We make servo drives and motors for machine builders, and we need a 750 W AC servo motor with a built-in holding brake for small vertical axes and feeders. It has to drop in where a 76 mm square motor sits today: 70 mm h7 pilot, 3 mm high, four M5 bolts on a 90 mm circle, and a 16 mm h6 shaft standing 40 mm out. The shaft has a 5 x 5 x 25 key ending 5 mm from the tip, and an M5 thread in its end. Behind the mounting face you have 205 mm. Cable outlets may stand 14 mm above one flat, with the cables leaving toward the shaft end. Keep it under 5 kg; these ride on moving slides.

Our 200 V amplifier gives 4.5 A continuous and 15 A peak. From that I want 2.38 N m at 3,000 rpm all day in 40 °C air, 7.16 N m in bursts, and 5,000 rpm at the top. The shaft must take 340 N sideways at the middle of the key and 200 N along it, either way. With the power off the brake must hold 2.4 N m; it releases on 24 V, which can sag by 10%. Position feedback is absolute, 17 bits a turn, and turns must still be counted on the amplifier's battery when the machine is off. The body should be IP67; the plugs and the shaft's exit needn't be.

Plan for 20,000 a year, at a mid-market price: cost matters, but not ahead of reliability. Coils have to run on our own winding machines, whose nozzle needs 2.4 mm of clear room wherever it passes. We don't have the people to insert coils by hand.

## Design

## What the ratings ask for

- **Torque.** 2.38 N m at 3,000 rpm is 2.38 x 314.2 = 748 W. At 4.5 A the motor must give at least 0.53 N m/A.
- **Speed.** At 5,000 rpm the back voltage must stay below the amplifier's 200 V.
- **Shaft.** 340 N acts 22.5 mm in front of the mounting face. The bearings' middles lie 11.5 and 145 mm behind it, so the front one carries 340 x 167.5 / 133.5 = 427 N and the rear one 87 N.
- **Brake.** It must hold 2.4 N m with no power, and release at 21.6 V with a hot coil.

## Filling 186 mm behind the face

From the front come the seal and front bearing, the stator, the brake, the rear bearing and the encoder. The flange takes 8 mm, the housing 138, the rear plate 5 and the encoder cover 35.

| Choice | Taken | Alternative | Why it loses |
|---|---|---|---|
| Stator core | chain of 12 hinged teeth, wound open, rolled shut | closed ring | finished coils come within 0.5 mm of each other in the slot; the nozzle needs 2.4 |
| | | 12 loose teeth | 12 x 126 = 1,512 blanks and 12 joints a motor, against 126 blanks and one joint |
| Housing | sawn extrusion | die casting | 1° of draft from each end takes 1.2 mm over half of 138 mm; the wall at the flats is only 2.75 mm round the brake |
| Brake's place | ahead of the rear bearing | behind it | its 16 mm hub seat can't follow a 12 mm bearing bore, so the bearing would have to grow |
| Encoder disc | own bearings and a coupling | on the motor shaft | aluminium outgrows steel by 150 x 11.5e-6 x 60 K = 0.10 mm, a third of the optical gap |
| Sensing | optical, 512 lines | one magnet on the shaft's end | 131,072 steps from one period a turn; the disc needs 256 a line |

## A stator the nozzle can reach

The stack is 63 mm long, with a 35 mm bore. Opened straight, the teeth stand 17.65 mm apart and a finished coil is 14.3 mm wide. That leaves 3.35 mm, or about 2.7 past the slot liners' open flaps.

Each tooth carries 38 turns of 0.9 mm wire, and four coils in series make a phase of 4 x 0.165 = 0.66 ohm. The winding is laid out for 21.0 mV/rpm a phase:

- Torque: 3 x 0.0210 x 60 / 2π = 0.60 N m/A, so 2.7 N m at 4.5 A cold. Hot, I expect 2.6.
- Peak: I expect 7.5 N m at 15 A, with the iron saturating.
- Voltage: 0.0210 x 5,000 x 1.73 = 182 V between lines.

The core is 0.1 mm larger than its bore. At 80 K of warming the aluminium opens by 70 x 11.5e-6 x 80 = 0.06 mm, so 0.036 mm of grip is left. The tolerances of bore and core must fit within that, and have yet to be set. Epoxy fills the coil ends, carries heat to the housing and encases the splices.

## Rotor and shaft

Eight poles in three rows are turned 5° from row to row, a third of the 15° cogging period. At 5,000 rpm a 4.7 g magnet pulls outward with about 19 N. It is bonded to a flat, and glass yarn is wound over all of them to 34 mm, which leaves a 0.5 mm air gap.

A 6203 in front locates the shaft. Its outer ring is bonded against a shoulder and backed by a retaining ring. The 6201 behind floats on a wave washer, since the housing grows more than the shaft. The critical shaft section, for its notch, is the 16.2 mm ring groove: 340 x 28 mm / 417 mm³ = 23 MPa in bending, before the notch effect. Even a notch factor of 4 makes it 92 MPa, against some 250 that C45 stands in rotating bending; 7.16 N m adds 9 MPa of shear.

## Holding with the power off

Six springs give 241 N. With two rubbing faces at 21.9 mm and a friction of 0.35, that is 2 x 241 x 0.0219 x 0.35 = 3.7 N m. The 2.4 N m still holds at a friction of 0.23. The armature moves 0.15 mm, and the hot coil at 21.6 V should pull 330 N or more, an estimate to be tested.

The coil's connector sits on a lug that runs out through a slot in the yoke. The friction disc slides on a square hub, keyed to the shaft and held by a snap ring.

## Feedback behind a hot motor

The disc's lines lie 0.166 mm apart at 13.5 mm radius. Its chrome runs 0.3 mm from the reticle, in collimated light. Two small bearings, preloaded by 10 N while their adhesive cures, hold that gap. A sprung Oldham slider takes up offset and growth without backlash. A magnet in the disc hub and two latches are to count turns on the battery; the latches and their controller belong on the main board, but aren't in the model yet.

## Pieces, materials and processes

| Pieces | Material | Process, and what it asks |
|---|---|---|
| Housing | aluminium 6063-T6 | extruded with its corner grooves, sawn, bored in one chucking |
| Flange, rear plate, cover, encoder base | aluminium A380 | die-cast with draft; about 0.5 mm of stock on turned faces |
| Outlet caps | aluminium A380 | die-cast to shape |
| Laminations | electrical steel M400-50A | progressive die; bonding varnish |
| Slot liners | PET | die-cut, creased hot |
| End insulators, brake bobbin, dust ring | PBT-GF30 V0 | injection moulded |
| Rotor cores, brake hub, brake yoke | sintered steel | pressed; bores or pole faces ground |
| Shaft | steel C45 | turned, slotted, induction-hardened under the seal's lips, ground |
| Armature, end plate | mild steel S235 | blanked, ground flat |
| Friction disc | bakelite | pressed hot, faced |
| Coupling slider | PPSU | moulded; tongues milled to fit |
| Gaskets | rubber NBR | moulded, each with its cable's grommet |

At 20,000 a year these tools are worth having. Small turned pieces are parted from bar, the brake's springs are coiled from spring steel, and the encoder's two boards are FR4. Bearings, magnets, seals, rings, screws, cables and connectors are bought.

## Keeping water out and cables in

O-rings of 1.5 mm cord have 1.15 mm of depth at the three spigots, a 23% squeeze. Under each cap, metal stops set the gasket from 1.25 to 1.0 mm. The power cap clamps its cable with two ribs that bite 0.5 mm into the jacket; a tie holds the encoder's cable.

The phase cores run unbroken into the resin, so they have no joint to work loose under the cap. The earth core has 9 mm of slack, so the phase cores take a pull before it does.

## Assembly and service

1. Wind the chain, roll it shut, splice the pigtail, shrink the stator in and pour the resin.
2. Build the rotor into the flange and slide the seal on over a thin sleeve, which keeps its lips off the keyway's edges. Guide the rotor through the stator and screw the flange on.
3. Build the brake on the rear plate. Mate its plug outside the housing and release it with 24 V, so that the disc finds its hub as the plate goes on.
4. Couple the encoder, store its zero, then fit the cover and caps.

The encoder comes off after its cover, and the brake comes out with the rear plate and the rear bearing, which is tight on the shaft. The stator and its power cable are one unit.

## Check against the brief

| Target | Verdict |
|---|---|
| 2.38 N m at 4.5 A, 7.16 N m at 15 A | to be tested; I expect 2.6 and 7.5, less the drag of seal and bearings |
| 3,000 rpm all day in 40 °C air | to be tested |
| 5,000 rpm on 200 V | to be tested; 182 V of back voltage leaves 18 V for the drop under load, which has to be worked out from the winding's inductance |
| 340 N and 200 N on the shaft | met for strength: 92 MPa at the ring groove, and 4 from the 200 N, against some 250 |
| Brake 2.4 N m; release at 21.6 V | holding met by calculation, down to a friction of 0.23; release to be tested |
| 17 bits, turns kept on battery | 17 bits met by layout, 512 x 256 = 131,072 steps; accuracy to be tested, and the turn counter's circuit still to be drawn |
| Mounting and shaft sizes | met: pilot 69.98 x 3 mm, four 5.5 mm holes on 90 mm, shaft 40 mm out, key 5 x 5 x 25 ending 5 mm from the tip, M5 in the end; the shaft is 16 mm h6 from its tip to 3 mm behind the face, past the seal |
| 205 mm long; outlets 14 mm high | met, 186 and 12; both cables leave toward the shaft end |
| 5 kg | met, about 4.1 with pigtails |
| IP67 body | to be tested |
| Nozzle room 2.4 mm, no hand-inserted coils | met, about 2.7 |
| 20,000 a year | not shown; the tooling suits it, but cycle times for winding and potting have to be worked out |
| Mid-market price | not costed; needs quotes before the tools are ordered |

Weak spots, some of them still open:

- The braked shaft has about 1.2° of play, from the sliding disc and armature.
- With both shaft loads always at their limit, and the wave washer's 89 N on top, the front bearing sees 0.56 x 427 + 1.66 x 289 = 0.72 kN against a rating of 9.6. That is (9.6 / 0.72)³ = 2,370 million turns, or some 13,000 h at 3,000 rpm. The brief sets no life, so the buyer has to say whether that is enough.
- The main board may reach 87 to 100 °C, close to its socket's 105. Measure it at full load before release; without a clear margin it needs a 125 °C socket and plug.
- The shaft seal's lips wear, and gearbox oil that leaks past them can reach the friction disc and let a vertical axis drop. On unhardened steel they would wear a track too, so the shaft is induction-hardened to 55 HRC under the lips and ground there. The manual must have the seal changed every 5,000 hours, a usual interval for servo motors, over the same sleeve as at assembly. That doesn't rule out a drop: the flange needs an oil barrier with a drain, or the buyer must confirm that no gearbox oil reaches the shaft. We have no answer yet.
- A cut power cable costs the whole stator.

design.py (build123d, millimetres) builds the pieces and their assembly, and ends with product, the parts list, where each made piece names the folder of its shop programs. Part 1 of 3:

FILE: design.py
"""750 W AC servo motor, 76 mm frame, with a 24 V holding brake and a 17-bit optical encoder.

The pieces lie about the motor's axis: z runs rearward, x toward the key, y toward the outlet caps.
A station (names that end in _AT) is a distance behind the mounting face.
"""
from functools import cache
from math import cos, radians, sin, tan

from build123d import *


# ---- Frame
FRAME = 76
GROOVE_WALL, GROOVE_ROOT_R, GROOVE_LIP = 26.5, 5.5, 3  # the corner grooves let a key reach the mounting bolts
FLANGE_T, HOUSING_L, PLATE_T, COVER_L = 8, 138, 5, 35
PLATE_AT = FLANGE_T + HOUSING_L
COVER_AT = PLATE_AT + PLATE_T
FLANGE_CORNER_D, FLANGE_DRAFT, FLANGE_EDGE = 100, 1.5, 0.5
RIM_BREAK, HOLE_BREAK = 0.3, 0.2  # chamfers on the mounting face's rim and on the mouths of its holes
PILOT_D, PILOT_H = 70, 3  # h7 pilot of the 76 mm servo flange
MOUNT_PCD, MOUNT_HOLE_D = 90, 5.5  # PCD 90, for four M5 bolts
COVER_DRAFT, COVER_EDGE_R, COVER_SEAM = 0.8, 1.2, 0.4
COVER_END_T, COVER_CORE_DRAFT = 2.5, 1.7
STOCK, CAST_R, LEAD_IN, SPIGOT_PLAY = 0.5, 0.5, 0.5, 0.04  # on cast faces; in cast corners; at mouths; off a spigot's diameter
REGISTER_D, STATOR_D, BRAKE_ROOM_D, SPIGOT_L = 68, 70, 70.5, 5  # steps of the housing's bore
SHRINK_FIT, PUNCH_LAND = 0.1, 0.15  # of the stack in the housing, which still grips at 100 C; beside a sintered chamfer
CORD, GLAND_DEPTH, GLAND_W, GLAND_FROM_END, RAMP_L = 1.5, 1.15, 2, 1.5, 0.9  # O-rings, their grooves and the bores' 30 degree ramps
TIE_X, TIE_Y, TIE_L, TIE_THREAD_L = 21, 33, 12, 10  # M4 screws of flange and rear plate
TIE_SINK_D, TIE_SINK_H, TIE_POCKET_D, TIE_POCKET_H = 7.5, 4.4, 7.8, 14
COVER_SCREW_X, COVER_SCREW_Y, COVER_SCREW_L, COVER_GRIP, COVER_SINK_D = 32, 21, 20, 15.5, 6
CLEARANCE_D = {2: 2.4, 3: 3.4, 4: 4.5}
PITCH = {2: 0.4, 3: 0.5, 4: 0.7, 5: 0.8}

# ---- Bearings and shaft seal: bore, outside, width (and the inner ring's outside)
FRONT_BEARING, REAR_BEARING, ENCODER_BEARING = (17, 40, 12, 24.4), (12, 32, 10, 18.4), (4, 9, 4, 5.6)
FRONT_BEARING_AT, REAR_BEARING_AT, ENCODER_BEARING_AT = 5.5, 140, 159.2
SEAL_D, SEAL_W, SEAL_AT, SEAL_FIT = 30, 5, -2.5, 0.2
SEAL_STOP_D, RELIEF_D, RELIEF_L, FRONT_BOSS_END = 27, 35, 1, 21
BORE_RING_T, BORE_RING_GROOVE_D, BORE_RING_GROOVE_W = 1.75, 42.5, 1.85  # DIN 472 - 40
SHAFT_RING_T, SHAFT_RING_GROOVE_D, SHAFT_RING_GROOVE_W = 1, 16.2, 1.1  # DIN 471 - 17
HUB_RING_T, HUB_RING_W, HUB_RING_GROOVE_D, HUB_RING_GROOVE_W = 1.2, 1.75, 15.1, 1.3  # snap ring SW 16, without lugs
WAVE_GAP, WAVE_T, WAVE_ID, WAVE_OD, FLOAT_PLAY = 2, 0.4, 25, 31.7, 0.02  # 89 N on the rear bearing, which floats in an H7 seat

# ---- Shaft
SHAFT_D, SHAFT_OUT, SHAFT_FREE_L, SHAFT_CHAMFER = 16, 40, 43, 0.5  # 16 h6, from the tip to behind the seal
KEY_W, KEY_L, KEYWAY_W, KEYWAY_DEPTH, KEY_FROM_TIP = 5, 25, 4.97, 3, 5  # DIN 6885 A 5 x 5, tight in a P9 keyway
END_THREAD_D, END_THREAD_L = 5, 12
COLLAR_D, CORE_SEAT_D, WAIST_D, HUB_SEAT_D, NECK_D = 21, 19, 18, 16, 15.5
BEARING_FIT, SMALL_BEARING_FIT, HUB_FIT, BOND_GAP, PRESS_FIT, TAIL_END = 0.01, 0.004, 0.01, 0.02, 0.03, 152.7

# ---- Stator, 12 slots: 4 coils of 38 turns a phase, in star, give 21.0 mV/rpm and 0.66 ohm cold; hot, 2.6 N m at 4.5 A and 7.5 N m at 15 A
# The core is a chain of 12 hinged teeth. It is wound opened out straight, where the nozzle has 2.7 mm or more between finished coils, and is then rolled shut.
# A lined half slot has 42 places for the wire (0.96 over its enamel), in layers of 12, 11, 10, 6 and 3.
SLOTS, STACK_AT, STACK_L, LAMINATION_T = 12, 30, 63, 0.5
STACK_END = STACK_AT + STACK_L
LAMINATIONS = round(STACK_L / LAMINATION_T)
STATOR_BORE, TOOTH_W, TOOTH_TIP, TOOTH_ROOT, SLOT_MOUTH, SLOT_R = 35, 5, 18.6, 30.8, 2.4, 0.7
HINGE_HOLE_D, HINGE_WEB, CLOSING_KEY, RIM_NOTCH_D = 0.8, 0.55, 0.5, 2.4
SHEAR_W = 0.04  # the yoke's cuts are sheared without scrap, and the housing presses them shut; they are drawn a hair open
PEG_HOLE_D, PEG_D, PEG_L, PEG_R = 1.5, 1.4, 2, 31.7
LINER_T, LINER_CUFF, LINER_LAP, LINER_TUCK = 0.25, 2, 1.4, 2
CROWN_H, CROWN_R, CROWN_WALL, CROWN_LAP, FENCE_H = 3.4, 1.4, 1.2, 0.3, 7.8
INNER_FENCE_T, INNER_FENCE_W, OUTER_FENCE_T, OUTER_FENCE_W = 0.95, 7, 1.8, 13
WIRE_D, COIL_BUILD, COIL_START_R, COIL_FINISH_R = 0.9, 4.4, 20.5, 28
POTTING_FRONT_H, POTTING_REAR_H, POTTING_STEP_H, POTTING_STEP_D, JOINT_H = 8.5, 10, 7, 67.8, 8.9
SPLICE_W, SPLICE_H, SPLICE_L, SPLICE_AT, SPLICE_FROM, SPLICE_LEAN, SPLICE_COVER = 3.9, 2.2, 8, 104.6, 2.5, 21, 1.2  # of winding and pigtail; they are cast in

# ---- Rotor, 8 poles in three rows, each row turned a third of the cogging period
POLES, ROWS, ROW_SKEW = 8, 3, 5
ROW_L = STACK_L / ROWS
CORE_AF, CORE_RIB_H, MAGNET_W, MAGNET_PLAY, MAGNET_D, ROTOR_D = 26.4, 0.8, 9.1, 0.2, 33.4, 34

# ---- Brake: six springs of 40 N hold 3.7 N m (two faces, 21.9 mm radius, friction 0.35), and 2.4 N m down to a friction of 0.23
# The coil, hot and at 21.6 V, pulls 330 N or more against their 241 N. The braked shaft has 1.2 degrees of play.
BRAKE_D, YOKE_AT, YOKE_L, YOKE_BORE = 67, 119, 20, 20
COIL_ID, COIL_OD, COIL_DEPTH, BRAKE_WIRE_D = 32, 48, 14, 0.25
LEAD_WAY_W, LEAD_WAY_FLOOR, LEAD_WAY_R = 8, 27.3, 2  # slot in the yoke, and notch in both plates, for the coil's socket and its cores
BRAKE_SOCKET_R, BRAKE_SOCKET, BRAKE_PIN_PITCH, BRAKE_PIN_L, BRAKE_PLUG_OUT, PLUG_GRIP = 30.5, (5.9, 4.5, 6), 2, 3.4, 2, 0.02
BRAKE_PILOT_D, BRAKE_PILOT_L = 38, 2
BRAKE_GAP, ARMATURE_T, ARMATURE_BORE, DISC_T, DISC_D, END_PLATE_T, END_PLATE_BORE = 0.15, 3.8, 21.5, 4, 49, 2.8, 32
DISC_BAND_D, DISC_RELIEF = 38, 0.3  # the disc rubs only outside this diameter
ARMATURE_AT = YOKE_AT - BRAKE_GAP - ARMATURE_T
DISC_AT = ARMATURE_AT - DISC_T
END_PLATE_AT = DISC_AT - END_PLATE_T
SPACER_D, SPACER_BORE, SPACER_L, SPACER_PLAY = 6, 3.2, YOKE_AT - DISC_AT, 0.15
BRAKE_BOLT_R, BRAKE_MOUNT_R, BRAKE_BOLT_ANGLE, BRAKE_SCREW_L, BRAKE_THREAD_L, MOUNT_THREAD_L = 28, 26, 30, 16, 6.5, 5
SPRINGS, SPRING_D, SPRING_WIRE, SPRING_COILS, SPRING_FREE, SPRING_POCKET_D = 6, 5.6, 0.9, 10, 20.4, 6
SPRING_L = COIL_DEPTH + BRAKE_GAP
BOBBIN_L, BOBBIN_WALL, BOBBIN_PLAY, BOBBIN_LUG_T, BOBBIN_PIN_HOLE_D = 13.6, 1.1, 0.4, 1.6, 1
BOBBIN_AT = YOKE_AT + COIL_DEPTH - BOBBIN_L
HUB_AT, HUB_L, HUB_AF, HUB_CORNER_D, HUB_PLAY, DISC_DRAFT = 102.5, 12, 24, 30, 0.12, 0.5
HUB_KEY_L, HUB_KEYWAY_TOP, HUB_KEYWAY_R = 10, 10.3, 0.4
HUB_KEY_AT, HUB_RING_AT = HUB_AT + HUB_L / 2, HUB_AT + HUB_L

# ---- Encoder
COUPLING_D, TONGUE_W, TONGUE_GRIP, SLOT_DEPTH, SLIDER_T, SLIDER_GAP = 10, 4, 0.07, 2.7, 1.6, 0.35
TONGUE_RIB_T, LEAF_T, LEAF_LEAN = 1.6, 1, 8
ENCODER_HEAD_AT, ENCODER_HEAD_L, RING_SHOULDER_D = TAIL_END + SLIDER_T + 2 * SLIDER_GAP, 3.7, 5.4
BEARING_SPACER_L, BEARING_SPACER_BORE, BEARING_SPACER_D = 2, 7, 8.95  # between the outer rings only, so that the inner rings can be preloaded
ENCODER_AT, BASE_H, BASE_D, DECK_T, LAND_H = 154, 14, 44, 4, 0.8
BASE_PILOT_D, BASE_PILOT_L, COUPLING_ROOM_D, BASE_LIP_D, BASE_LIP_T, LAND_D = 18, 2, 12, 8, 0.8, 4.4
EAR_R, EAR_W, EAR_T, ENCODER_SCREW_L, SEAT_D = 27, 7, 3, 8, 62
DECK_AT = ENCODER_AT + BASE_H
BEARING_SPACER_AT = ENCODER_BEARING_AT + ENCODER_BEARING[2]
DISC_HUB_AT = BEARING_SPACER_AT + BEARING_SPACER_L + ENCODER_BEARING[2]
# Collimated light (0.04 rad in all) crosses 0.3 mm from the disc's chrome to the reticle's: an edge blurs by 0.012 mm, on lines of 0.166 mm pitch.
DETECTOR_T, SENSOR_W, SENSOR_H, RETICLE_T, OPTICAL_GAP = 1, 4, 0.9, 1.1, 0.3
RETICLE_AT = DECK_AT + DETECTOR_T + SENSOR_H
CODE_DISC_AT, CODE_DISC_D, CODE_DISC_BORE, CODE_DISC_T, TRACK_R = RETICLE_AT + RETICLE_T + OPTICAL_GAP, 32, 8, 1, 13.5
DISC_HUB_D, DISC_HUB_BORE, DISC_HUB_NOSE, ENCODER_SHAFT_END = 14, 4, 1.1, 173
TURN_MAGNET_AT, TURN_MAGNET_D, TURN_MAGNET_L, MAGNET_POCKET_D = 173.5, 6, 2, 6.05  # two latches on the main board count its turns on the battery
DUST_RING_H, DUST_RING_LIP, DUST_RING_WALL, DUST_RING_ID = 10.2, 2.5, 1.5, 44.2
BOARD_AT, BOARD_D, BOARD_T, BOARD_SCREW_R, BOARD_SCREW_L, BOARD_HOLE_D = DECK_AT + DUST_RING_H, 46, 1.2, 19.5, 16, 2.2
DETECTOR_INNER_R, DETECTOR_OUTER_R, DETECTOR_SPAN = 9, 21.6, 50
DETECTOR_SCREW_R, DETECTOR_SCREW_ANGLE, DETECTOR_SCREW_L, DETECTOR_HOLE_D = 19, 42, 5, 2.5  # outside the disc's rim; the board shifts 0.25 each way to find the tracks
LINK_R, LINK_ANGLE, LINK_PINS, LINK_PITCH, LINK_HOLE_D, LINK_PIN_D, LINK_STRIP_H = 19.2, -20, 6, 1.27, 0.65, 0.5, 2.5
EMITTER_D, EMITTER_L, EMITTER_RIM_D, EMITTER_RIM_T, EMITTER_PITCH, EMITTER_HOLE_D = 4.7, 4.9, 5.4, 0.4, 2.54, 0.7  # TO-46 can
EMITTER_RECESS_D, EMITTER_RECESS_H = EMITTER_RIM_D + 0.2, 0.8
SOCKET_Y, SOCKET_W, SOCKET_L, SOCKET_H, SIGNAL_POLES = 19.75, 9, 5.35, 2.9, 7  # Molex Pico-Clasp, 1 mm pitch, for cores to 0.8

# ---- Outlets. A cap's x runs rearward from its front face, its z up from the motor's flat.
CAP_W, CAP_H, CAP_EAVES, CAP_TOP_W, CAP_DRAFT, CAP_WALL, CAP_RIDGE_R, CAP_KNEE_R = 44, 12, 8, 27, 1.5, 2, 0.8, 5
CAP_SCREW_Y, CAP_SEAT_H, CAP_RECESS_W, CAP_SCREW_L, CAP_THREAD_L = 17.8, 3.8, 6.6, 8, 5
GASKET_T, GASKET_SQUEEZE, CAP_STOP_D = 1, 0.25, 5.4
LEAD_HOLE_D, BUSH_BORE, BUSH_L, BUSH_FIT = 10, 8.6, 2.7, 0.3
GROMMET_L, STRAP_W, STRAP_T, STRAP_BITE = 2.8, 2.5, 0.9, 0.4  # a cable tie behind the encoder's grommet takes the pull
# The power cap is its cable's clamp: the front screws draw two ribs 0.5 into the jacket, over a bed on the gasket
GRIP_END, GRIP_W, GRIP_RIBS, GRIP_RIB_W, GRIP_BITE, GRIP_BED_H = 9, 12.6, (4.6, 7.4), 0.8, 0.5, 3.6
POWER = dict(at=87, length=28.5, corner=1.2, facet=0, brow=0.9, slope_from=20.5, screws=(6.3, 24.3), recesses=(6.3,), bay=(11.8, 18.8), grip=True,
             cable=7.4, cable_h=5.5, grommet=9.8, collar=1.5, hole_at=20)
SIGNAL = dict(at=164.5, length=20, corner=1, facet=2.4, brow=1.8, slope_from=11.5, screws=(10.2,), recesses=(10.2,), bay=None, grip=False,
              cable=4.7, cable_h=5, grommet=8, collar=0.5, hole_at=10.2)
SPOT_X, SPOT_AT, SPOT_D, SPOT_DEPTH = -15.5, 85, 3, 1  # the blind hole in front of the power cap
EARTH_X, EARTH_AT, EARTH_TURN, LUG_T, LOCK_WASHER_T, EARTH_SCREW_L = 16, 102.3, 305, 0.8, 0.4, 6

# ---- Pigtails: where their sleeves end on the floor (x, y, z), and what follows
POWER_END, POWER_SLEEVE_D, POWER_CORES_L, POWER_PITCH, POWER_PLUG_H = (-60, 100, 4.5), 9, 34, 6.2, 13
SIGNAL_END, SIGNAL_SLEEVE_D, SIGNAL_CORES_L, SIGNAL_PITCH, SIGNAL_PLUG_H = (-105, 70, 3), 6, 30, 2.5, 7.5
SLEEVE_L, SLEEVE_NECK_L, SLEEVE_SHRINK, MARKER_L, MARKER_D = 25, 8, 1.2, 14, 3.2
PHASE_D, BRAKE_LEAD_D, SIGNAL_CORE_D, CORE_PITCH = 1.8, 1.3, 0.8, 1.85
SLACK_AXIS, SLACK_R, SLACK_TOP, SLACK_PITCH = (18.6, -7.1), 4.3, 8.3, 2.9  # coil of the brake's cores under the power cap


def polar(radius, angle):
    return radius * cos(radians(angle)), radius * sin(radians(angle))


def turn(point, angle):
    a = radians(angle)
    return (point[0] * cos(a) - point[1] * sin(a), point[0] * sin(a) + point[1] * cos(a), *point[2:])


def slope(depth, draft):
    return depth * tan(radians(draft))


def corners(x, y):
    return [(x, y), (-x, y), (-x, -y), (x, -y)]


TIES = corners(TIE_X, TIE_Y)
COVER_SCREWS = corners(COVER_SCREW_X, COVER_SCREW_Y)
MOUNT_HOLES = [polar(MOUNT_PCD / 2, 45 + 90 * k) for k in range(4)]
BRAKE_ANGLES = [BRAKE_BOLT_ANGLE + 120 * k for k in range(3)]
BRAKE_BOLTS = [polar(BRAKE_BOLT_R, a) for a in BRAKE_ANGLES]
BRAKE_MOUNTS = [polar(BRAKE_MOUNT_R, a) for a in BRAKE_ANGLES]
SPRING_SEATS = [polar(BRAKE_BOLT_R, 360 / SPRINGS * k) for k in range(SPRINGS)]
EARS = [(EAR_R, 0), (-EAR_R, 0)]
BOARD_ANGLES = (60, 180, 300)
BOARD_SCREWS = [polar(BOARD_SCREW_R, a) for a in BOARD_ANGLES]
DETECTOR_SCREWS = [polar(DETECTOR_SCREW_R, side * DETECTOR_SCREW_ANGLE) for side in (1, -1)]
LINK_HOLES = [turn((LINK_R, (k - (LINK_PINS - 1) / 2) * LINK_PITCH), LINK_ANGLE) for k in range(LINK_PINS)]
SLOT_ANGLE = 360 / SLOTS
PEGS = [polar(PEG_R, SLOT_ANGLE * k) for k in range(SLOTS)]
UP = (Align.CENTER, Align.CENTER, Align.MIN)
DOWN = (Align.CENTER, Align.CENTER, Align.MAX)


# ---------------------------------------------------------------- sketches

def outline(points, plane=Plane.XY):
    """A closed outline through (x, y) or (x, y, corner radius)."""
    area = sum(a[0] * b[1] - b[0] * a[1] for a, b in zip(points, points[1:] + points[:1]))
    with BuildSketch() as sketch:
        Polygon(*[p[:2] for p in points][::1 if area > 0 else -1], align=None)
        for x, y, radius in (p for p in points if len(p) > 2):
            fillet(sketch.vertices().sort_by_distance((x, y, 0))[0], radius)
    return plane * sketch.face()


def half_section(points):
    """An outline of (radius, z), to be revolved about z."""
    return outline(points, Plane.XZ)


def frame_corners():
    """The square frame with a groove in each corner."""
    half, wall = FRAME / 2, GROOVE_WALL
    quarter = [(half, wall - GROOVE_LIP), (half - GROOVE_LIP, wall), (wall, wall, GROOVE_ROOT_R), (wall, half - GROOVE_LIP), (wall - GROOVE_LIP, half)]
    return [turn(p, 90 * k) for k in range(4) for p in quarter]


def gland(diameter, middle):
    """Section of an O-ring's groove in a spigot."""
    root, rim = diameter / 2 - GLAND_DEPTH, diameter / 2 + 1
    return half_section([(root, middle - GLAND_W / 2), (rim, middle - GLAND_W / 2), (rim, middle + GLAND_W / 2), (root, middle + GLAND_W / 2)])


def circles(points, diameter, z=0):
    with BuildSketch(Plane.XY.offset(z)) as sketch:
        with Locations(*points):
            Circle(diameter / 2)
    return sketch.sketch


def annulus(inside, outside, z=0):
    with BuildSketch(Plane.XY.offset(z)) as sketch:
        Circle(outside / 2)
        Circle(inside / 2, mode=Mode.SUBTRACT)
    return sketch.sketch


def drafted(sketch, amount, angle):
    """An extrusion whose sides lean in by the draft angle, away from the sketch."""
    prisms = []
    for face in sketch.faces():
        plane = Plane(face)
        with BuildPart() as prism:
            extrude(face, amount)
            draft(prism.faces().filter_by(plane, reverse=True), plane, angle if amount > 0 else -angle)
        prisms.append(prism.part)
    return prisms


def inside_corners(part):
    """The sharp concave edges of a casting."""
    normals = {}
    for face in part.faces():
        for edge in face.edges():
            normals.setdefault(edge, []).append(face.normal_at(edge @ 0.5))
    return [edge for edge, pair in normals.items() if len(pair) == 2 and pair[0].cross(pair[1]).dot(edge % 0.5) < -0.5]


def tapped_hole(d, depth):
    """A blind tapped hole that runs down from z = 0: thread, run-out of the core hole, drill point."""
    core, drilled = (d - PITCH[d]) / 2, depth + drill_beyond(d)
    with BuildPart() as hole:
        revolve(half_section([(0, 0), (d / 2, 0), (d / 2, -depth), (core, -depth), (core, -drilled), (0, -drilled - slope(core, 20))]), Axis.Z)
    return hole.part


def drill_beyond(d):
    """How far the core hole goes past the thread."""
    return round(1.6 * PITCH[d], 1)


# ---------------------------------------------------------------- frame

FRONT_GLAND_AT = FLANGE_T + SPIGOT_L - GLAND_FROM_END - GLAND_W / 2
BORE_RING_AT = FRONT_BEARING_AT + FRONT_BEARING[2]
PLATE_GLAND = SPIGOT_L - GLAND_FROM_END - GLAND_W / 2  # from the foot of either spigot
FLANGE_PARTING, FLANGE_POCKET_FLOOR = FLANGE_T - FLANGE_EDGE, 3.5


def flange_casting():
    """Origin on the mounting face."""
    front, back, seat, pilot = -PILOT_H - STOCK, FLANGE_T + STOCK, FRONT_BEARING[1] / 2, PILOT_D / 2 + STOCK
    spigot, spigot_end, boss_end = REGISTER_D / 2 + STOCK, FLANGE_T + SPIGOT_L + STOCK, FRONT_BOSS_END + STOCK
    with BuildPart() as casting:
        with BuildSketch(Plane.XY.offset(FLANGE_PARTING)) as plate:
            Rectangle(FRAME, FRAME)
            Circle(FLANGE_CORNER_D / 2, mode=Mode.INTERSECT)
        add(drafted(plate.sketch, -FLANGE_PARTING - STOCK, FLANGE_DRAFT))
        add(drafted(plate.sketch, back - FLANGE_PARTING, 40))
        Cylinder(spigot - 1, 4 * FLANGE_T, mode=Mode.SUBTRACT)
        # pilot with its recess, spigot, pocket and bearing boss
        revolve(half_section([
            (SEAL_D / 2 - 0.4, front), (18.5, front), (18.8, -1.2, 0.8), (31.7, -1.2, 0.8), (32, front), (pilot, front), (pilot + 0.15, -STOCK),
            (spigot + 0.2, back), (spigot, spigot_end), (31, spigot_end), (30.4, FLANGE_POCKET_FLOOR, 1.5), (24.8, FLANGE_POCKET_FLOOR, 1.5),
            (24, boss_end), (seat - 0.3, boss_end), (seat - 1, FRONT_BEARING_AT + STOCK, 0.8), (RELIEF_D / 2 - STOCK, FRONT_BEARING_AT + STOCK),
            (RELIEF_D / 2 - 0.6, 4), (SEAL_STOP_D / 2 - 0.4, 4), (SEAL_STOP_D / 2 - STOCK, 3), (SEAL_D / 2 - 0.9, 3)]), Axis.Z)
        with BuildSketch(Plane.XY.offset(FLANGE_POCKET_FLOOR - 1)) as ribs:
            with PolarLocations(27.5, 6):
                Rectangle(10, 3.4)
        add(drafted(ribs.sketch, 8, 3))
        fillet(inside_corners(casting.part), CAST_R)
    return casting.part


def make_front_flange():
    """The bearing's outer ring is bonded against its shoulder, so that it neither creeps when hot nor shuttles in the circlip's play."""
    seat, seal, spigot, pilot = (FRONT_BEARING[1] + BOND_GAP) / 2, SEAL_D / 2, (REGISTER_D - SPIGOT_PLAY) / 2, PILOT_D / 2 - 0.01
    spigot_end, relief_at, far = FLANGE_T + SPIGOT_L, FRONT_BEARING_AT - RELIEF_L, FLANGE_CORNER_D
    with BuildPart() as flange:
        add(flange_casting())
        # mounting face, pilot, seal seat and bearing seat
        revolve(half_section([
            (0, -10), (far, -10), (far, 0), (pilot, 0), (pilot, LEAD_IN - PILOT_H), (pilot - LEAD_IN, -PILOT_H), (seal + LEAD_IN, -PILOT_H),
            (seal, LEAD_IN - PILOT_H), (seal, SEAL_AT + SEAL_W), (SEAL_STOP_D / 2, SEAL_AT + SEAL_W), (SEAL_STOP_D / 2, relief_at),
            (RELIEF_D / 2, relief_at), (RELIEF_D / 2, FRONT_BEARING_AT), (seat, FRONT_BEARING_AT), (seat, FRONT_BOSS_END - LEAD_IN),
            (seat + LEAD_IN, FRONT_BOSS_END), (27, FRONT_BOSS_END), (27, spigot_end), (spigot - LEAD_IN, spigot_end),
            (spigot, spigot_end - LEAD_IN), (spigot, FLANGE_T), (far, FLANGE_T), (far, 30), (0, 30)]), Axis.Z, mode=Mode.SUBTRACT)
        revolve(gland(REGISTER_D, FRONT_GLAND_AT), Axis.Z, mode=Mode.SUBTRACT)
        extrude(circles([(0, 0)], BORE_RING_GROOVE_D, BORE_RING_AT), BORE_RING_GROOVE_W, mode=Mode.SUBTRACT)
        extrude(circles(MOUNT_HOLES, MOUNT_HOLE_D), FLANGE_T, mode=Mode.SUBTRACT)
        extrude(circles(TIES, CLEARANCE_D[4]), FLANGE_T, mode=Mode.SUBTRACT)
        extrude(circles(TIES, TIE_SINK_D), TIE_SINK_H, mode=Mode.SUBTRACT)
        face = flange.faces().filter_by(Plane.XY).sort_by_distance((TIE_X, TIE_Y, 0))[0]
        mouths = face.inner_wires().sort_by(SortBy.LENGTH)[:-1]
        chamfer(face.outer_wire().edges(), RIM_BREAK)
        chamfer(mouths.edges(), HOLE_BREAK)
    return flange.part


def cap_screws(cap):
    """(across, station) of an outlet cap's screws."""
    return [(side * CAP_SCREW_Y, cap["at"] + x) for x in cap["screws"] for side in (1, -1)]


def make_housing():
    """Origin on its front face."""
    register, stator, room = REGISTER_D / 2, STATOR_D / 2, BRAKE_ROOM_D / 2
    shoulder, stack_end = STACK_AT - FLANGE_T, STACK_END - FLANGE_T
    flat = Plane((0, FRAME / 2, -FLANGE_T), x_dir=(0, 0, 1), z_dir=(0, 1, 0))
    with BuildPart() as housing:
        extrude(outline(frame_corners()), HOUSING_L)
        revolve(half_section([
            (0, 0), (register + LEAD_IN, 0), (register, RAMP_L), (register, shoulder), (stator, shoulder), (stator, stack_end),
            (room, stack_end + 1), (room, HOUSING_L - RAMP_L), (room + LEAD_IN, HOUSING_L), (0, HOUSING_L)]), Axis.Z, mode=Mode.SUBTRACT)
        with Locations(*[Pos(x, y, HOUSING_L) for x, y in TIES], *[Pos(x, y) * Rot(180, 0, 0) for x, y in TIES]):
            add(tapped_hole(4, TIE_THREAD_L), mode=Mode.SUBTRACT)
        with Locations(*[flat.location * Pos(s, x) for x, s in cap_screws(POWER)]):
            add(tapped_hole(3, CAP_THREAD_L), mode=Mode.SUBTRACT)
        extrude(flat * circles([(SPOT_AT, SPOT_X)], SPOT_D), -SPOT_DEPTH, mode=Mode.SUBTRACT)
        # the leads' way and the earth screw's thread
        extrude(flat * circles([(POWER["at"] + POWER["hole_at"], 0)], LEAD_HOLE_D), -10, mode=Mode.SUBTRACT)
        extrude(flat * circles([(EARTH_AT, EARTH_X)], 3), -10, mode=Mode.SUBTRACT)
    return housing.part


BRAKE_SEAT = YOKE_AT + YOKE_L - PLATE_AT  # these four from the rear plate's front face
REAR_BOSS_END = BRAKE_SEAT - BRAKE_PILOT_L
REAR_SEAT_FLOOR = REAR_BEARING_AT + REAR_BEARING[2] + WAVE_GAP - PLATE_AT
ENCODER_SEAT = ENCODER_AT - PLATE_AT
PLATE_WEB_FRONT = 1


def plate_casting():
    """Origin on the face that meets the housing. All but its rim is."""
    front, back, seat, web = -STOCK, PLATE_T + STOCK, REAR_BEARING[1] / 2, PLATE_WEB_FRONT
    fore, aft, pilot = BRAKE_ROOM_D / 2 + STOCK, REGISTER_D / 2 + STOCK, BRAKE_PILOT_D / 2 + STOCK
    with BuildPart() as casting:
        add(drafted(outline(frame_corners(), Plane.XY.offset(front)), back - front, FLANGE_DRAFT))
        Cylinder(aft - 1, 4 * PLATE_T, mode=Mode.SUBTRACT)
        revolve(half_section([
            (seat - 0.3, REAR_BOSS_END - STOCK), (pilot, REAR_BOSS_END - STOCK), (pilot + 0.6, web, 1.2), (31.6, web, 1.2), (32, -SPIGOT_L - STOCK),
            (fore, -SPIGOT_L - STOCK), (fore + 0.2, front), (aft + 0.2, back), (aft, back + SPIGOT_L), (SEAT_D / 2 - 0.4, back + SPIGOT_L),
            (SEAT_D / 2 - 0.8, PLATE_T, 0.8), (19.3, PLATE_T, 1), (19, ENCODER_SEAT + STOCK), (BASE_PILOT_D / 2 - 0.4, ENCODER_SEAT + STOCK),
            (BASE_PILOT_D / 2 - 0.7, REAR_SEAT_FLOOR - STOCK), (seat - 0.95, REAR_SEAT_FLOOR - STOCK, 0.8)]), Axis.Z)
        # three posts for the brake, tied to boss and spigot
        with BuildSketch(Plane.XY.offset(web + 1)) as posts:
            with PolarLocations(BRAKE_MOUNT_R, 3, BRAKE_BOLT_ANGLE):
                Circle(3.9)
        add(drafted(posts.sketch, BRAKE_SEAT - STOCK - web - 1, 2.5))
        with BuildSketch(Plane.XY.offset(web + 1)) as ribs:
            with PolarLocations(BRAKE_MOUNT_R, 6, BRAKE_BOLT_ANGLE):
                Rectangle(15, 3.2)
        add(drafted(ribs.sketch, -6, 3))
        # two pads for the encoder's ears
        with BuildSketch(Plane.XY.offset(PLATE_T - 1)) as pads:
            with GridLocations(2 * EAR_R + 2.5, 0, 2, 1):
                RectangleRounded(EAR_W + 2.5, EAR_W + 0.6, 2)
        add(drafted(pads.sketch, ENCODER_SEAT + STOCK - PLATE_T + 1, 4))
        fillet(inside_corners(casting.part), CAST_R)
    return casting.part


def make_rear_plate():
    seat, centre, pilot, far = (REAR_BEARING[1] + FLOAT_PLAY) / 2, BASE_PILOT_D / 2, (BRAKE_PILOT_D - SPIGOT_PLAY) / 2, FRAME
    fore, aft, aft_end = (BRAKE_ROOM_D - SPIGOT_PLAY) / 2, (REGISTER_D - SPIGOT_PLAY) / 2, PLATE_T + SPIGOT_L
    with BuildPart() as plate:
        add(plate_casting())
        revolve(half_section([
            (0, -20), (far, -20), (far, 0), (fore, 0), (fore, LEAD_IN - SPIGOT_L), (fore - LEAD_IN, -SPIGOT_L), (31, -SPIGOT_L), (31, BRAKE_SEAT),
            (pilot, BRAKE_SEAT), (pilot, REAR_BOSS_END + LEAD_IN), (pilot - LEAD_IN, REAR_BOSS_END), (seat + LEAD_IN, REAR_BOSS_END),
            (seat, REAR_BOSS_END + LEAD_IN), (seat, REAR_SEAT_FLOOR), (centre, REAR_SEAT_FLOOR), (centre, ENCODER_SEAT - LEAD_IN),
            (centre + LEAD_IN, ENCODER_SEAT), (SEAT_D / 2, ENCODER_SEAT), (SEAT_D / 2, aft_end), (aft - LEAD_IN, aft_end), (aft, aft_end - LEAD_IN),
            (aft, PLATE_T), (far, PLATE_T), (far, 20), (0, 20)]), Axis.Z, mode=Mode.SUBTRACT)
        revolve(gland(BRAKE_ROOM_D, -PLATE_GLAND), Axis.Z, mode=Mode.SUBTRACT)
        revolve(gland(REGISTER_D, PLATE_T + PLATE_GLAND), Axis.Z, mode=Mode.SUBTRACT)
        extrude(circles(TIES, CLEARANCE_D[4]), PLATE_T, mode=Mode.SUBTRACT)
        extrude(circles(BRAKE_MOUNTS, CLEARANCE_D[3], BRAKE_SEAT), PLATE_T - BRAKE_SEAT, mode=Mode.SUBTRACT)
        extrude(circles(COVER_SCREWS + EARS, 3), ENCODER_SEAT, mode=Mode.SUBTRACT)
    return plate.part


COVER_BORE_L = SPIGOT_L + 0.5


def cover_flat():
    """The cover's drafted flat at the encoder cap's front face: x rearward, z outward."""
    z = SIGNAL["at"] - COVER_AT
    return Plane((0, FRAME / 2 - slope(z - COVER_SEAM, COVER_DRAFT), z), x_dir=(0, -slope(1, COVER_DRAFT), 1), z_dir=(0, 1, slope(1, COVER_DRAFT)))


def cover_casting():
    """Origin on its open face."""
    mouth, depth = REGISTER_D / 2 - 0.4, COVER_L - COVER_END_T
    rim = outline(frame_corners(), Plane.XY.offset(COVER_SEAM))
    with BuildPart() as casting:
        add(drafted(rim, COVER_L - COVER_SEAM, COVER_DRAFT))
        fillet(casting.faces().sort_by(Axis.Z)[-1].edges(), COVER_EDGE_R)
        add(drafted(rim, -COVER_SEAM, 40))
        # the encoder's room, pockets over the plate's screws and counterbores for its own
        revolve(half_section([(0, 0), (mouth, 0), (mouth - slope(depth, COVER_CORE_DRAFT), depth, 2), (0, depth)]), Axis.Z, mode=Mode.SUBTRACT)
        add(drafted(circles(TIES, TIE_POCKET_D), TIE_POCKET_H, 2.5), mode=Mode.SUBTRACT)
        add(drafted(circles(corners(TIE_X + 1.2, TIE_Y), 4, TIE_POCKET_H), 13, 3), mode=Mode.SUBTRACT)
        add(drafted(circles(COVER_SCREWS, CLEARANCE_D[3] - 0.2), COVER_GRIP, 2.5), mode=Mode.SUBTRACT)
        with Locations(*[(x, y, COVER_GRIP) for x, y in COVER_SCREWS]):
            Cone(COVER_SINK_D / 2, COVER_SINK_D / 2 + slope(COVER_L - COVER_GRIP, 2), COVER_L - COVER_GRIP, align=UP, mode=Mode.SUBTRACT)
    return casting.part


def make_encoder_cover():
    bore, flat = REGISTER_D / 2, cover_flat()
    with BuildPart() as cover:
        add(cover_casting())
        revolve(half_section([(0, 0), (bore + 0.4, 0), (bore, 0.7), (bore, COVER_BORE_L), (0, COVER_BORE_L)]), Axis.Z, mode=Mode.SUBTRACT)
        extrude(circles(COVER_SCREWS, CLEARANCE_D[3]), COVER_GRIP, mode=Mode.SUBTRACT)
        extrude(flat * circles([(SIGNAL["hole_at"], 0)], LEAD_HOLE_D), -8, mode=Mode.SUBTRACT)
        with Locations(*[flat.location * Pos(s - SIGNAL["at"], x) for x, s in cap_screws(SIGNAL)]):
            add(tapped_hole(3, CAP_THREAD_L), mode=Mode.SUBTRACT)
    return cover.part


# ---------------------------------------------------------------- outlets

def cap_holes(cap):
    return [(x, side * CAP_SCREW_Y) for x in cap["screws"] for side in (1, -1)]


def cap_roof(cap, drop=0):
    """What lies under the cap's roof: a flat top that slopes off to both sides and to the rear."""
    top, side, reach = CAP_H - drop, (CAP_H - CAP_EAVES) / (CAP_W - CAP_TOP_W) * 2, 14
    rear, knee = (CAP_H - CAP_EAVES) / (cap["length"] - cap["slope_from"]), cap["slope_from"] - drop / 4
    edge = CAP_TOP_W / 2 - drop / 4
    with BuildPart() as roof:
        extrude(outline([(-edge - reach, -1), (edge + reach, -1), (edge + reach, top - side * reach), (edge, top, CAP_RIDGE_R), (-edge, top, CAP_RIDGE_R),
                         (-edge - reach, top - side * reach)], Plane.YZ), 50, both=True)
        extrude(outline([(-5, -2), (knee + reach, -2), (knee + reach, top - rear * reach), (knee, top, CAP_KNEE_R - drop), (cap["brow"], top), (-5, top - 5 - cap["brow"])], Plane.XZ),
                50, both=True, mode=Mode.INTERSECT)
    return roof.part


def cap_plan(cap, inset=0, z=0):
    """The cap's foot, with round corners or with a facet on each."""
    front, rear, half, facet, radius = inset, cap["length"] - inset, CAP_W / 2 - inset, cap["facet"], cap["corner"]
    side = [(front, half - facet), (front + facet, half), (rear - facet, half), (rear, half - facet)] if facet else [(front, half), (rear, half)]
    return outline([(x, y, radius) for x, y in side] + [(x, -y, radius) for x, y in reversed(side)], Plane.XY.offset(z))


def cap_room(cap, z=0):
    """Plan of the room for the cores, with a bay on each side if there are two pairs of screws, and the clamp's block."""
    front, rear, half, bay = CAP_WALL + 0.2, cap["length"] - CAP_WALL - 0.2, CAP_SCREW_Y - CAP_RECESS_W / 2 - CAP_WALL, CAP_W / 2 - CAP_WALL - 0.2
    side = [(front, half, 1.5), (rear, half, 1.5)]
    if cap["bay"]:
        start, end = cap["bay"]
        side[1:1] = [(start, half, 2.5), (start, bay, 1.2), (end, bay, 1.2), (end, half, 2.5)]
    if cap["grip"]:
        side[:0] = [(GRIP_END, GRIP_W / 2, 1), (front, GRIP_W / 2, 1.5)]
    return outline(side + [(x, -y, r) for x, y, r in reversed(side)], Plane.XY.offset(z))


def arch(width, middle, x, foot=0):
    """A round-topped opening across the cable, at x."""
    with BuildSketch(Plane.YZ.offset(x)) as sketch:
        with Locations((0, middle)):
            Circle(width / 2)
        splay = slope(middle - foot, 5)
        Polygon((-width / 2 - splay, foot), (width / 2 + splay, foot), (width / 2, middle), (-width / 2, middle), align=None)
    return sketch.sketch


def grip_channel(cap):
    """The cable's way through the clamp's block; it narrows at each rib."""
    wide, narrow, half = cap["cable"], cap["cable"] - 2 * GRIP_BITE, GRIP_RIB_W / 2
    rib = [(-half - GRIP_BITE, wide), (-half, narrow), (half, narrow), (half + GRIP_BITE, wide)]
    stations = [(0, wide), *[(x + u, width) for x in GRIP_RIBS for u, width in rib], (GRIP_END + 1, wide)]
    with BuildPart() as channel:
        loft([arch(width, cap["cable_h"], x).face() for x, width in stations], ruled=True)
    return channel.part


def outlet_cap(cap):
    length, recess = cap["length"], CAP_RECESS_W / 2
    with BuildPart() as room:
        add(drafted(cap_room(cap, GASKET_T), CAP_H - CAP_WALL - GASKET_T + 0.2, 3))
        add(cap_roof(cap, CAP_WALL), mode=Mode.INTERSECT)
        fillet([edge for face in room.faces() if face.normal_at().Z > 0.5 for edge in face.edges()
                if any(edge in wall.edges() for wall in room.faces() if abs(wall.normal_at().Z) < 0.2)], CAST_R)
    with BuildPart() as shell:
        add(drafted(cap_plan(cap, z=GASKET_T), CAP_H, CAP_DRAFT))
        add(cap_roof(cap), mode=Mode.INTERSECT)
        add(room.part, mode=Mode.SUBTRACT)
        extrude(arch(cap["grommet"] - 2 * GASKET_SQUEEZE, cap["cable_h"], -1), GROMMET_L + 1, mode=Mode.SUBTRACT)
        if cap["grip"]:
            add(grip_channel(cap), mode=Mode.SUBTRACT)
        # recesses for the screws: open to the side, or to the rear as well
        wide = recess + slope(CAP_H - CAP_SEAT_H, 2.5)
        for x, y in cap_holes(cap):
            back, out = (x + wide if x in cap["recesses"] else length + 5), (1 if y > 0 else -1)
            plan = [(x - wide, y - out * wide, wide - 0.1), (back, y - out * wide, wide - 0.1), (back + 0.3, out * CAP_W), (x - wide - 0.3, out * CAP_W)]
            add(drafted(outline(plan, Plane.XY.offset(CAP_H)), CAP_SEAT_H - CAP_H, 2.5), mode=Mode.SUBTRACT)
        # stops that set the gasket's squeeze
        add(drafted(circles(cap_holes(cap), CAP_STOP_D, GASKET_T), -GASKET_T, 5))
        with Locations(*cap_holes(cap)):
            Cone(CLEARANCE_D[3] / 2, CLEARANCE_D[3] / 2 + slope(CAP_SEAT_H, 3), CAP_SEAT_H, align=UP, mode=Mode.SUBTRACT)
    return shell.part


def outlet_gasket(cap):
    """One rubber moulding is the cap's gasket and the cable's grommet; it is drawn unsqueezed."""
    with BuildPart() as gasket:
        with BuildSketch():
            add(cap_plan(cap, 0.1))
            add(cap_room(cap), mode=Mode.SUBTRACT)
            with Locations(*cap_holes(cap)):
                Circle(CAP_STOP_D / 2, mode=Mode.SUBTRACT)
        extrude(amount=GASKET_T + GASKET_SQUEEZE)
        extrude(arch(cap["grommet"], cap["cable_h"], 0), GROMMET_L)
        extrude(arch(cap["grommet"] + 1.2, cap["cable_h"], 0), -cap["collar"])
        with BuildSketch(Plane.YZ):
            with Locations((0, cap["cable_h"])):
                Circle((cap["cable"] - GASKET_SQUEEZE) / 2)
        extrude(amount=10, both=True, mode=Mode.SUBTRACT)
        if cap["grip"]:
            bed = cap["cable"] - 2 * GRIP_BITE
            with BuildSketch(Plane.YZ.offset(GROMMET_L)):
                Rectangle(bed, GRIP_BED_H, align=(Align.CENTER, Align.MIN))
                with Locations((0, cap["cable_h"])):
                    Circle(bed / 2, mode=Mode.SUBTRACT)
            extrude(amount=GRIP_END - GROMMET_L)
    return gasket.part


def make_power_cap():
    return outlet_cap(POWER)


def make_encoder_cap():
    return outlet_cap(SIGNAL)


def make_power_gasket():
    return outlet_gasket(POWER)


def make_encoder_gasket():
    return outlet_gasket(SIGNAL)


# ---------------------------------------------------------------- stator

HALF_SLOT = SLOT_ANGLE / 2
SLOT_APEX, HINGE_R = TOOTH_ROOT / cos(radians(HALF_SLOT)), (STATOR_D + SHRINK_FIT - HINGE_HOLE_D) / 2 - HINGE_WEB
SLOT_ANGLES = [(k + 0.5) * SLOT_ANGLE for k in range(SLOTS)]
HINGES, RIM_NOTCH = [polar(HINGE_R, angle) for angle in SLOT_ANGLES[:-1]], polar(STATOR_D / 2, SLOT_ANGLES[-1])
MOUTH_CORNER = turn((TOOTH_TIP, slope(TOOTH_TIP, HALF_SLOT) - SLOT_MOUTH / 2 / cos(radians(HALF_SLOT))), -HALF_SLOT)


def mirrored(side, middle):
    """An outline about the x axis, from one of its sides and the corner on the axis."""
    return [*side, middle, *[(p[0], -p[1], *p[2:]) for p in reversed(side)]]


def slot_outline():
    """A slot about the x axis, with its mouth, which runs out into the bore."""
    flank = [turn((x, TOOTH_W / 2, SLOT_R), -HALF_SLOT) for x in (TOOTH_TIP, TOOTH_ROOT)]
    return mirrored([(STATOR_BORE / 2 - 1.5, -SLOT_MOUTH / 2), MOUTH_CORNER, *flank], (SLOT_APEX, 0, SLOT_R))


def yoke_cuts():
    """From each slot into its hinge's hole. The last runs into the notch that clocks the stack, with a vee that keys the chain's two ends together."""
    start, notch = (SLOT_APEX - 0.5, 0), (STATOR_D - RIM_NOTCH_D) / 2
    key = (SLOT_APEX + notch) / 2
    closing = [start, (key - CLOSING_KEY, 0), (key, CLOSING_KEY), (key + CLOSING_KEY, 0), (notch + 0.1, 0)]
    lines = [[start, (HINGE_R - HINGE_HOLE_D / 2 + 0.1, 0)]] * len(HINGES) + [closing]
    return [[turn(p, angle) for p in line] for line, angle in zip(lines, SLOT_ANGLES)]


def make_lamination():
    """Twelve teeth that hang together by eleven thin webs at the rim."""
    with BuildPart() as lamination:
        with BuildSketch():
            add(annulus(STATOR_BORE, STATOR_D + SHRINK_FIT))
            with PolarLocations(0, SLOTS, HALF_SLOT):
                add(outline(slot_outline()), mode=Mode.SUBTRACT)
            add(circles(PEGS, PEG_HOLE_D), mode=Mode.SUBTRACT)
            add(circles(HINGES, HINGE_HOLE_D), mode=Mode.SUBTRACT)
            add(circles([RIM_NOTCH], RIM_NOTCH_D), mode=Mode.SUBTRACT)
            for line, angle in zip(yoke_cuts(), SLOT_ANGLES):
                u, v = polar(SHEAR_W / 2, angle + 90)
                add(outline([(x + u, y + v) for x, y in line] + [(x - u, y - v) for x, y in reversed(line)]), mode=Mode.SUBTRACT)
        extrude(amount=LAMINATION_T)
    return lamination.part


LINER_L = STACK_L + 2 * LINER_CUFF


def slot_middle(x, inset=0):
    """The y of the slot's middle line beside the tooth along x, or of a line that far short of it."""
    return slope(x, HALF_SLOT) - inset / cos(radians(HALF_SLOT))


def liner_line(inset):
    """Round the half slot beside the tooth along x: from the long flap's edge to that of the short flap, which is tucked under it."""
    tip, root, flank, radius = TOOTH_TIP + inset, TOOTH_ROOT - inset, TOOTH_W / 2 + inset, SLOT_R - inset
    short, under = TOOTH_ROOT - LINER_TUCK, inset + 1.2 * LINER_T
    return [(short + LINER_LAP, slot_middle(short + LINER_LAP, inset)), (tip, slot_middle(tip, inset), radius), (tip, flank, radius), (root, flank, radius),
            (root, slot_middle(root, under), radius), (short, slot_middle(short, under))]


def make_slot_liner():
    """Polyester film on one flank of a tooth. Its flaps close over the wound coil, and its cuffs overlap the end insulators."""
    with BuildPart() as liner:
        extrude(outline(liner_line(0) + liner_line(LINER_T)[::-1]), LINER_L)
    return liner.part

@cache
def fences():
    """Both walls that keep a coil's end on its tooth."""
    with BuildSketch() as plan:
        with Locations((TOOTH_TIP - INNER_FENCE_T / 2, 0)):
            Rectangle(INNER_FENCE_T, INNER_FENCE_W)
        with Locations((TOOTH_ROOT + OUTER_FENCE_T / 2, 0)):
            Rectangle(OUTER_FENCE_T, OUTER_FENCE_W)
    return drafted(plan.sketch, FENCE_H, 0.5)


def make_end_insulator():
    """Lies with z = 0 on the end of the tooth along x, and is pegged to it; the coil bends over its crown, between its fences."""
    flank, length = TOOTH_W / 2, TOOTH_ROOT - TOOTH_TIP
    with BuildPart() as insulator:
        add(fences())
        extrude(outline([(-flank, 0), (flank, 0), (flank - 0.05, CROWN_H, CROWN_R), (0.05 - flank, CROWN_H, CROWN_R)], Plane.YZ.offset(TOOTH_TIP - CROWN_LAP)),
                length + 2 * CROWN_LAP)
        with BuildSketch() as hollow:
            with Locations((TOOTH_TIP + length / 2, 0)):
                RectangleRounded(length - 1, TOOTH_W - 2 * CROWN_WALL, 0.6)
        add(drafted(hollow.sketch, CROWN_H - CROWN_WALL, 2), mode=Mode.SUBTRACT)
        add(drafted(circles(PEGS[:1], PEG_D), -PEG_L, 1))
    return insulator.part


COIL_LEADS = [(COIL_START_R, 0), (COIL_FINISH_R, 0)]
FIRST_TOOTH = 2  # the three phases start on this tooth and the next two, under the outlet


def coil_ring(inner, outer, radius=0):
    """The turns round the tooth along x, between those two values of x; z = 0 is the middle of the stack."""
    flank, end, rounded = TOOTH_W / 2 + LINER_T, STACK_L / 2 + CROWN_H, (radius,) if radius else ()
    top = flank + COIL_BUILD
    full_from = (top - slot_middle(0, LINER_T)) / slope(1, HALF_SLOT)
    section = [(inner, flank, *rounded), (outer, flank, *rounded), (outer, top, *rounded), (full_from, top), (inner, slot_middle(inner, LINER_T), *rounded)]
    with BuildLine() as half_turn:
        FilletPolyline((inner, flank, 0), (inner, flank, end), (inner, -flank, end), (inner, -flank, 0), radius=CROWN_R)
    with BuildPart() as ring:
        sweep(outline(section), half_turn.line)
        mirror(about=Plane.XY)
        extrude(circles(COIL_LEADS, WIRE_D, end + WIRE_D), JOINT_H - CROWN_H - WIRE_D)
    return ring.part


def make_coil():
    with BuildPart() as coil:
        add(coil_ring(TOOTH_TIP + LINER_T, TOOTH_ROOT - LINER_T, WIRE_D / 2))
    return coil.part


def splice_planes():
    """Each splice lies flat behind its phase's start and leans toward the outlet; z runs along it from its inner end, x rearward."""
    planes = []
    for k in range(3):
        start, way = Vector(*polar(COIL_START_R, (FIRST_TOOTH + k) * SLOT_ANGLE), SPLICE_AT), Vector(*polar(1, 90 + (1 - k) * SPLICE_LEAN))
        planes.append(Plane(start + SPLICE_FROM * way, x_dir=(0, 0, 1), z_dir=way))
    return planes


def make_potting():
    """Resin, cast under vacuum in the housing: over both coil ends, the links and the splices, and through the slots' mouths. z = 0 is the middle of the stack."""
    end, bore, room, middle = STACK_L / 2, STATOR_BORE / 2 + 0.05, BRAKE_ROOM_D / 2, STACK_AT + STACK_L / 2
    step, rear = end + POTTING_STEP_H, end + POTTING_REAR_H
    with BuildPart() as wound_tooth:
        add(coil_ring(TOOTH_TIP, TOOTH_ROOT))
        with BuildSketch(Plane.YZ.offset(TOOTH_TIP - CROWN_LAP)):
            RectangleRounded(TOOTH_W + 2 * LINER_T, STACK_L + 2 * CROWN_H, CROWN_R)
        extrude(amount=TOOTH_ROOT - TOOTH_TIP + 2 * CROWN_LAP)
    with BuildPart() as potting:
        extrude(annulus(2 * bore, REGISTER_D, -end), -POTTING_FRONT_H)
        revolve(half_section([(bore, end), (STATOR_D / 2, end), (room, end + 1), (room, step), (POTTING_STEP_D / 2, step), (POTTING_STEP_D / 2, rear), (bore, rear)]), Axis.Z)
        # a pad over the splices
        with BuildSketch(Plane.XY.offset(rear)):
            add(annulus(2 * bore, 2 * (COIL_START_R + SPLICE_FROM + SPLICE_L + SPLICE_COVER)))
            Polygon((0, 0), polar(STATOR_D, 50), polar(STATOR_D, 130), align=None, mode=Mode.INTERSECT)
        extrude(amount=SPLICE_AT + SPLICE_H / 2 + SPLICE_COVER - middle - rear)
        with BuildSketch():
            with PolarLocations(0, SLOTS, HALF_SLOT):
                add(outline(mirrored([(bore, -SLOT_MOUTH / 2), MOUTH_CORNER], (TOOTH_TIP / cos(radians(HALF_SLOT)), 0))))
        extrude(amount=end, both=True)
        # the liners' room
        with BuildSketch():
            RegularPolygon(TOOTH_ROOT, SLOTS, major_radius=False, rotation=HALF_SLOT)
            RegularPolygon(TOOTH_TIP, SLOTS, major_radius=False, rotation=HALF_SLOT, mode=Mode.SUBTRACT)
        extrude(amount=LINER_L / 2, both=True, mode=Mode.SUBTRACT)
        with PolarLocations(0, SLOTS):
            add(wound_tooth.part, mode=Mode.SUBTRACT)
            with Locations(Pos(0, 0, end), Pos(0, 0, -end) * Rot(180, 0, 0)):
                add(fences(), mode=Mode.SUBTRACT)
        with BuildSketch(*[Pos(0, 0, -middle) * plane.location for plane in splice_planes()]):
            SlotOverall(SPLICE_W, SPLICE_H, rotation=90)
        extrude(amount=SPLICE_L, mode=Mode.SUBTRACT)
        with Locations(*[Pos(0, 0, -middle) * plane.location for plane in splice_planes()]):
            Cylinder(PHASE_D / 2, 2 * SPLICE_L, align=UP, mode=Mode.SUBTRACT)
    return potting.part


# ---------------------------------------------------------------- rotor

KEY_AT = KEY_FROM_TIP + KEY_L / 2 - SHAFT_OUT
SHAFT_RING_AT = FRONT_BEARING_AT - SHAFT_RING_T
# each step of the shaft: its diameter, and the station where it ends
SHAFT_STEPS = [(SHAFT_D, SHAFT_FREE_L - SHAFT_OUT), (FRONT_BEARING[0] + BEARING_FIT, BORE_RING_AT), (COLLAR_D, STACK_AT), (CORE_SEAT_D + PRESS_FIT, STACK_END),
               (WAIST_D, HUB_AT), (HUB_SEAT_D + HUB_FIT, HUB_RING_AT + 3), (NECK_D, REAR_BEARING_AT),
               (REAR_BEARING[0] + BEARING_FIT, REAR_BEARING_AT + REAR_BEARING[2]), (COUPLING_D, TAIL_END)]


def shaft_profile():
    """(radius, station) from tip to tail; each step has a lead-in at the end that its part comes over."""
    points, start = [], -SHAFT_OUT
    for d, end in SHAFT_STEPS:
        r = d / 2
        c = SHAFT_CHAMFER if d == SHAFT_D else 0.25
        points += [(r - c, start), (r, start + c), (r, end)] if end <= BORE_RING_AT else [(r, start), (r, end - c), (r - c, end)]
        start = end
    return points


def keyway(length, station, shaft_d):
    with BuildSketch(Plane((shaft_d / 2 - KEYWAY_DEPTH, 0, station), x_dir=(0, 0, 1), z_dir=(1, 0, 0))) as sketch:
        SlotOverall(length, KEYWAY_W)
    return sketch.sketch


def make_shaft():
    """Origin in the plane of the mounting face."""
    with BuildPart() as shaft:
        revolve(half_section([(0, -SHAFT_OUT), *shaft_profile(), (0, TAIL_END)]), Axis.Z)
        extrude(annulus(SHAFT_RING_GROOVE_D, COLLAR_D, FRONT_BEARING_AT), -SHAFT_RING_GROOVE_W, mode=Mode.SUBTRACT)
        extrude(annulus(HUB_RING_GROOVE_D, COLLAR_D, HUB_RING_AT), HUB_RING_GROOVE_W, mode=Mode.SUBTRACT)
        extrude(keyway(KEY_L, KEY_AT, SHAFT_D), KEY_W, mode=Mode.SUBTRACT)
        extrude(keyway(HUB_KEY_L, HUB_KEY_AT, HUB_SEAT_D), KEY_W, mode=Mode.SUBTRACT)
        with Locations(Pos(0, 0, -SHAFT_OUT) * Rot(180, 0, 0)):
            add(tapped_hole(END_THREAD_D, END_THREAD_L), mode=Mode.SUBTRACT)
            Cone(END_THREAD_D / 2, END_THREAD_D / 2 + slope(1.2, 30), 1.2, align=DOWN, mode=Mode.SUBTRACT)
        # the Oldham coupling's slot
        with Locations((0, 0, TAIL_END)):
            Box(2 * COUPLING_D, TONGUE_W, SLOT_DEPTH, align=DOWN, mode=Mode.SUBTRACT)
    return shaft.part


def make_key(length):
    """DIN 6885 A, along x, on z = 0."""
    with BuildPart() as key:
        with BuildSketch():
            SlotOverall(length, KEY_W)
        extrude(amount=KEY_W)
        chamfer(key.edges().group_by(Axis.Z)[-1], 0.25)
    return key.part


def core_section():
    """Eight flats, with a rib at each corner that places the magnets."""
    flat, side = CORE_AF / 2, (MAGNET_W + MAGNET_PLAY) / 2
    pole = [(flat + CORE_RIB_H, -side, 0.3), (flat, -side), (flat, side), (flat + CORE_RIB_H, side, 0.3)]
    return outline([turn(p, 360 / POLES * k) for k in range(POLES) for p in pole])


def led_in_bore(diameter, length):
    """Section of a pressed bore with a lead-in at each end; a land keeps the punch's edge blunt."""
    bore, land = diameter / 2, diameter / 2 + PUNCH_LAND
    mouth = [(0, 0), (land + LEAD_IN, 0), (land, LEAD_IN), (bore, LEAD_IN)]
    return half_section(mouth + [(r, length - z) for r, z in reversed(mouth)])


def make_rotor_core():
    with BuildPart() as core:
        extrude(core_section(), ROW_L)
        revolve(led_in_bore(CORE_SEAT_D, ROW_L), Axis.Z, mode=Mode.SUBTRACT)
    return core.part


def make_magnet():
    with BuildPart() as magnet:
        with BuildSketch():
            Circle(MAGNET_D / 2)
            with Locations((CORE_AF / 2, 0)):
                Rectangle(MAGNET_D, MAGNET_W, align=(Align.MIN, Align.CENTER), mode=Mode.INTERSECT)
        extrude(amount=ROW_L - 0.2)
    return magnet.part


def make_tube(inside, outside, length):
    with BuildPart() as tube:
        extrude(annulus(inside, outside), length)
    return tube.part


# ---------------------------------------------------------------- brake

def lead_way(floor):
    """Corners of the opening toward the outlet in which the brake's socket and cores lie."""
    half, out = LEAD_WAY_W / 2, BRAKE_D / 2 + LEAD_WAY_R + 0.5
    return [(x, y, LEAD_WAY_R) for x, y in ((-half, floor), (half, floor), (half, out), (-half, out))]


def yoke_groove():
    """The coil's groove, with a slot through the outer pole that lets the wound bobbin in with its socket on."""
    with BuildSketch() as sketch:
        add(annulus(COIL_ID, COIL_OD))
        add(outline(lead_way(COIL_OD / 2 - 2 * LEAD_WAY_R)))
    return sketch.sketch


def make_brake_yoke():
    """Origin on its pole faces."""
    recess, floor = BRAKE_PILOT_D / 2, YOKE_L - BRAKE_PILOT_L - 0.2
    with BuildPart() as yoke:
        revolve(half_section([(YOKE_BORE / 2, 0), (BRAKE_D / 2, 0), (BRAKE_D / 2, YOKE_L), (recess + LEAD_IN, YOKE_L), (recess, YOKE_L - LEAD_IN),
                              (recess, floor), (YOKE_BORE / 2, floor)]), Axis.Z)
        extrude(yoke_groove(), COIL_DEPTH, mode=Mode.SUBTRACT)
        extrude(circles(SPRING_SEATS, SPRING_POCKET_D), COIL_DEPTH, mode=Mode.SUBTRACT)
        with Locations(*[Pos(x, y) * Rot(180, 0, 0) for x, y in BRAKE_BOLTS]):
            add(tapped_hole(3, BRAKE_THREAD_L), mode=Mode.SUBTRACT)
        with Locations(*[Pos(x, y, YOKE_L) for x, y in BRAKE_MOUNTS]):
            add(tapped_hole(3, MOUNT_THREAD_L), mode=Mode.SUBTRACT)
    return yoke.part


BOBBIN_ID, BOBBIN_OD, BOBBIN_LUG_TIP = COIL_ID + BOBBIN_PLAY, COIL_OD - BOBBIN_PLAY, BRAKE_SOCKET_R + BRAKE_SOCKET[1] / 2
BRAKE_PINS = [(side * BRAKE_PIN_PITCH / 2, BRAKE_SOCKET_R) for side in (1, -1)]
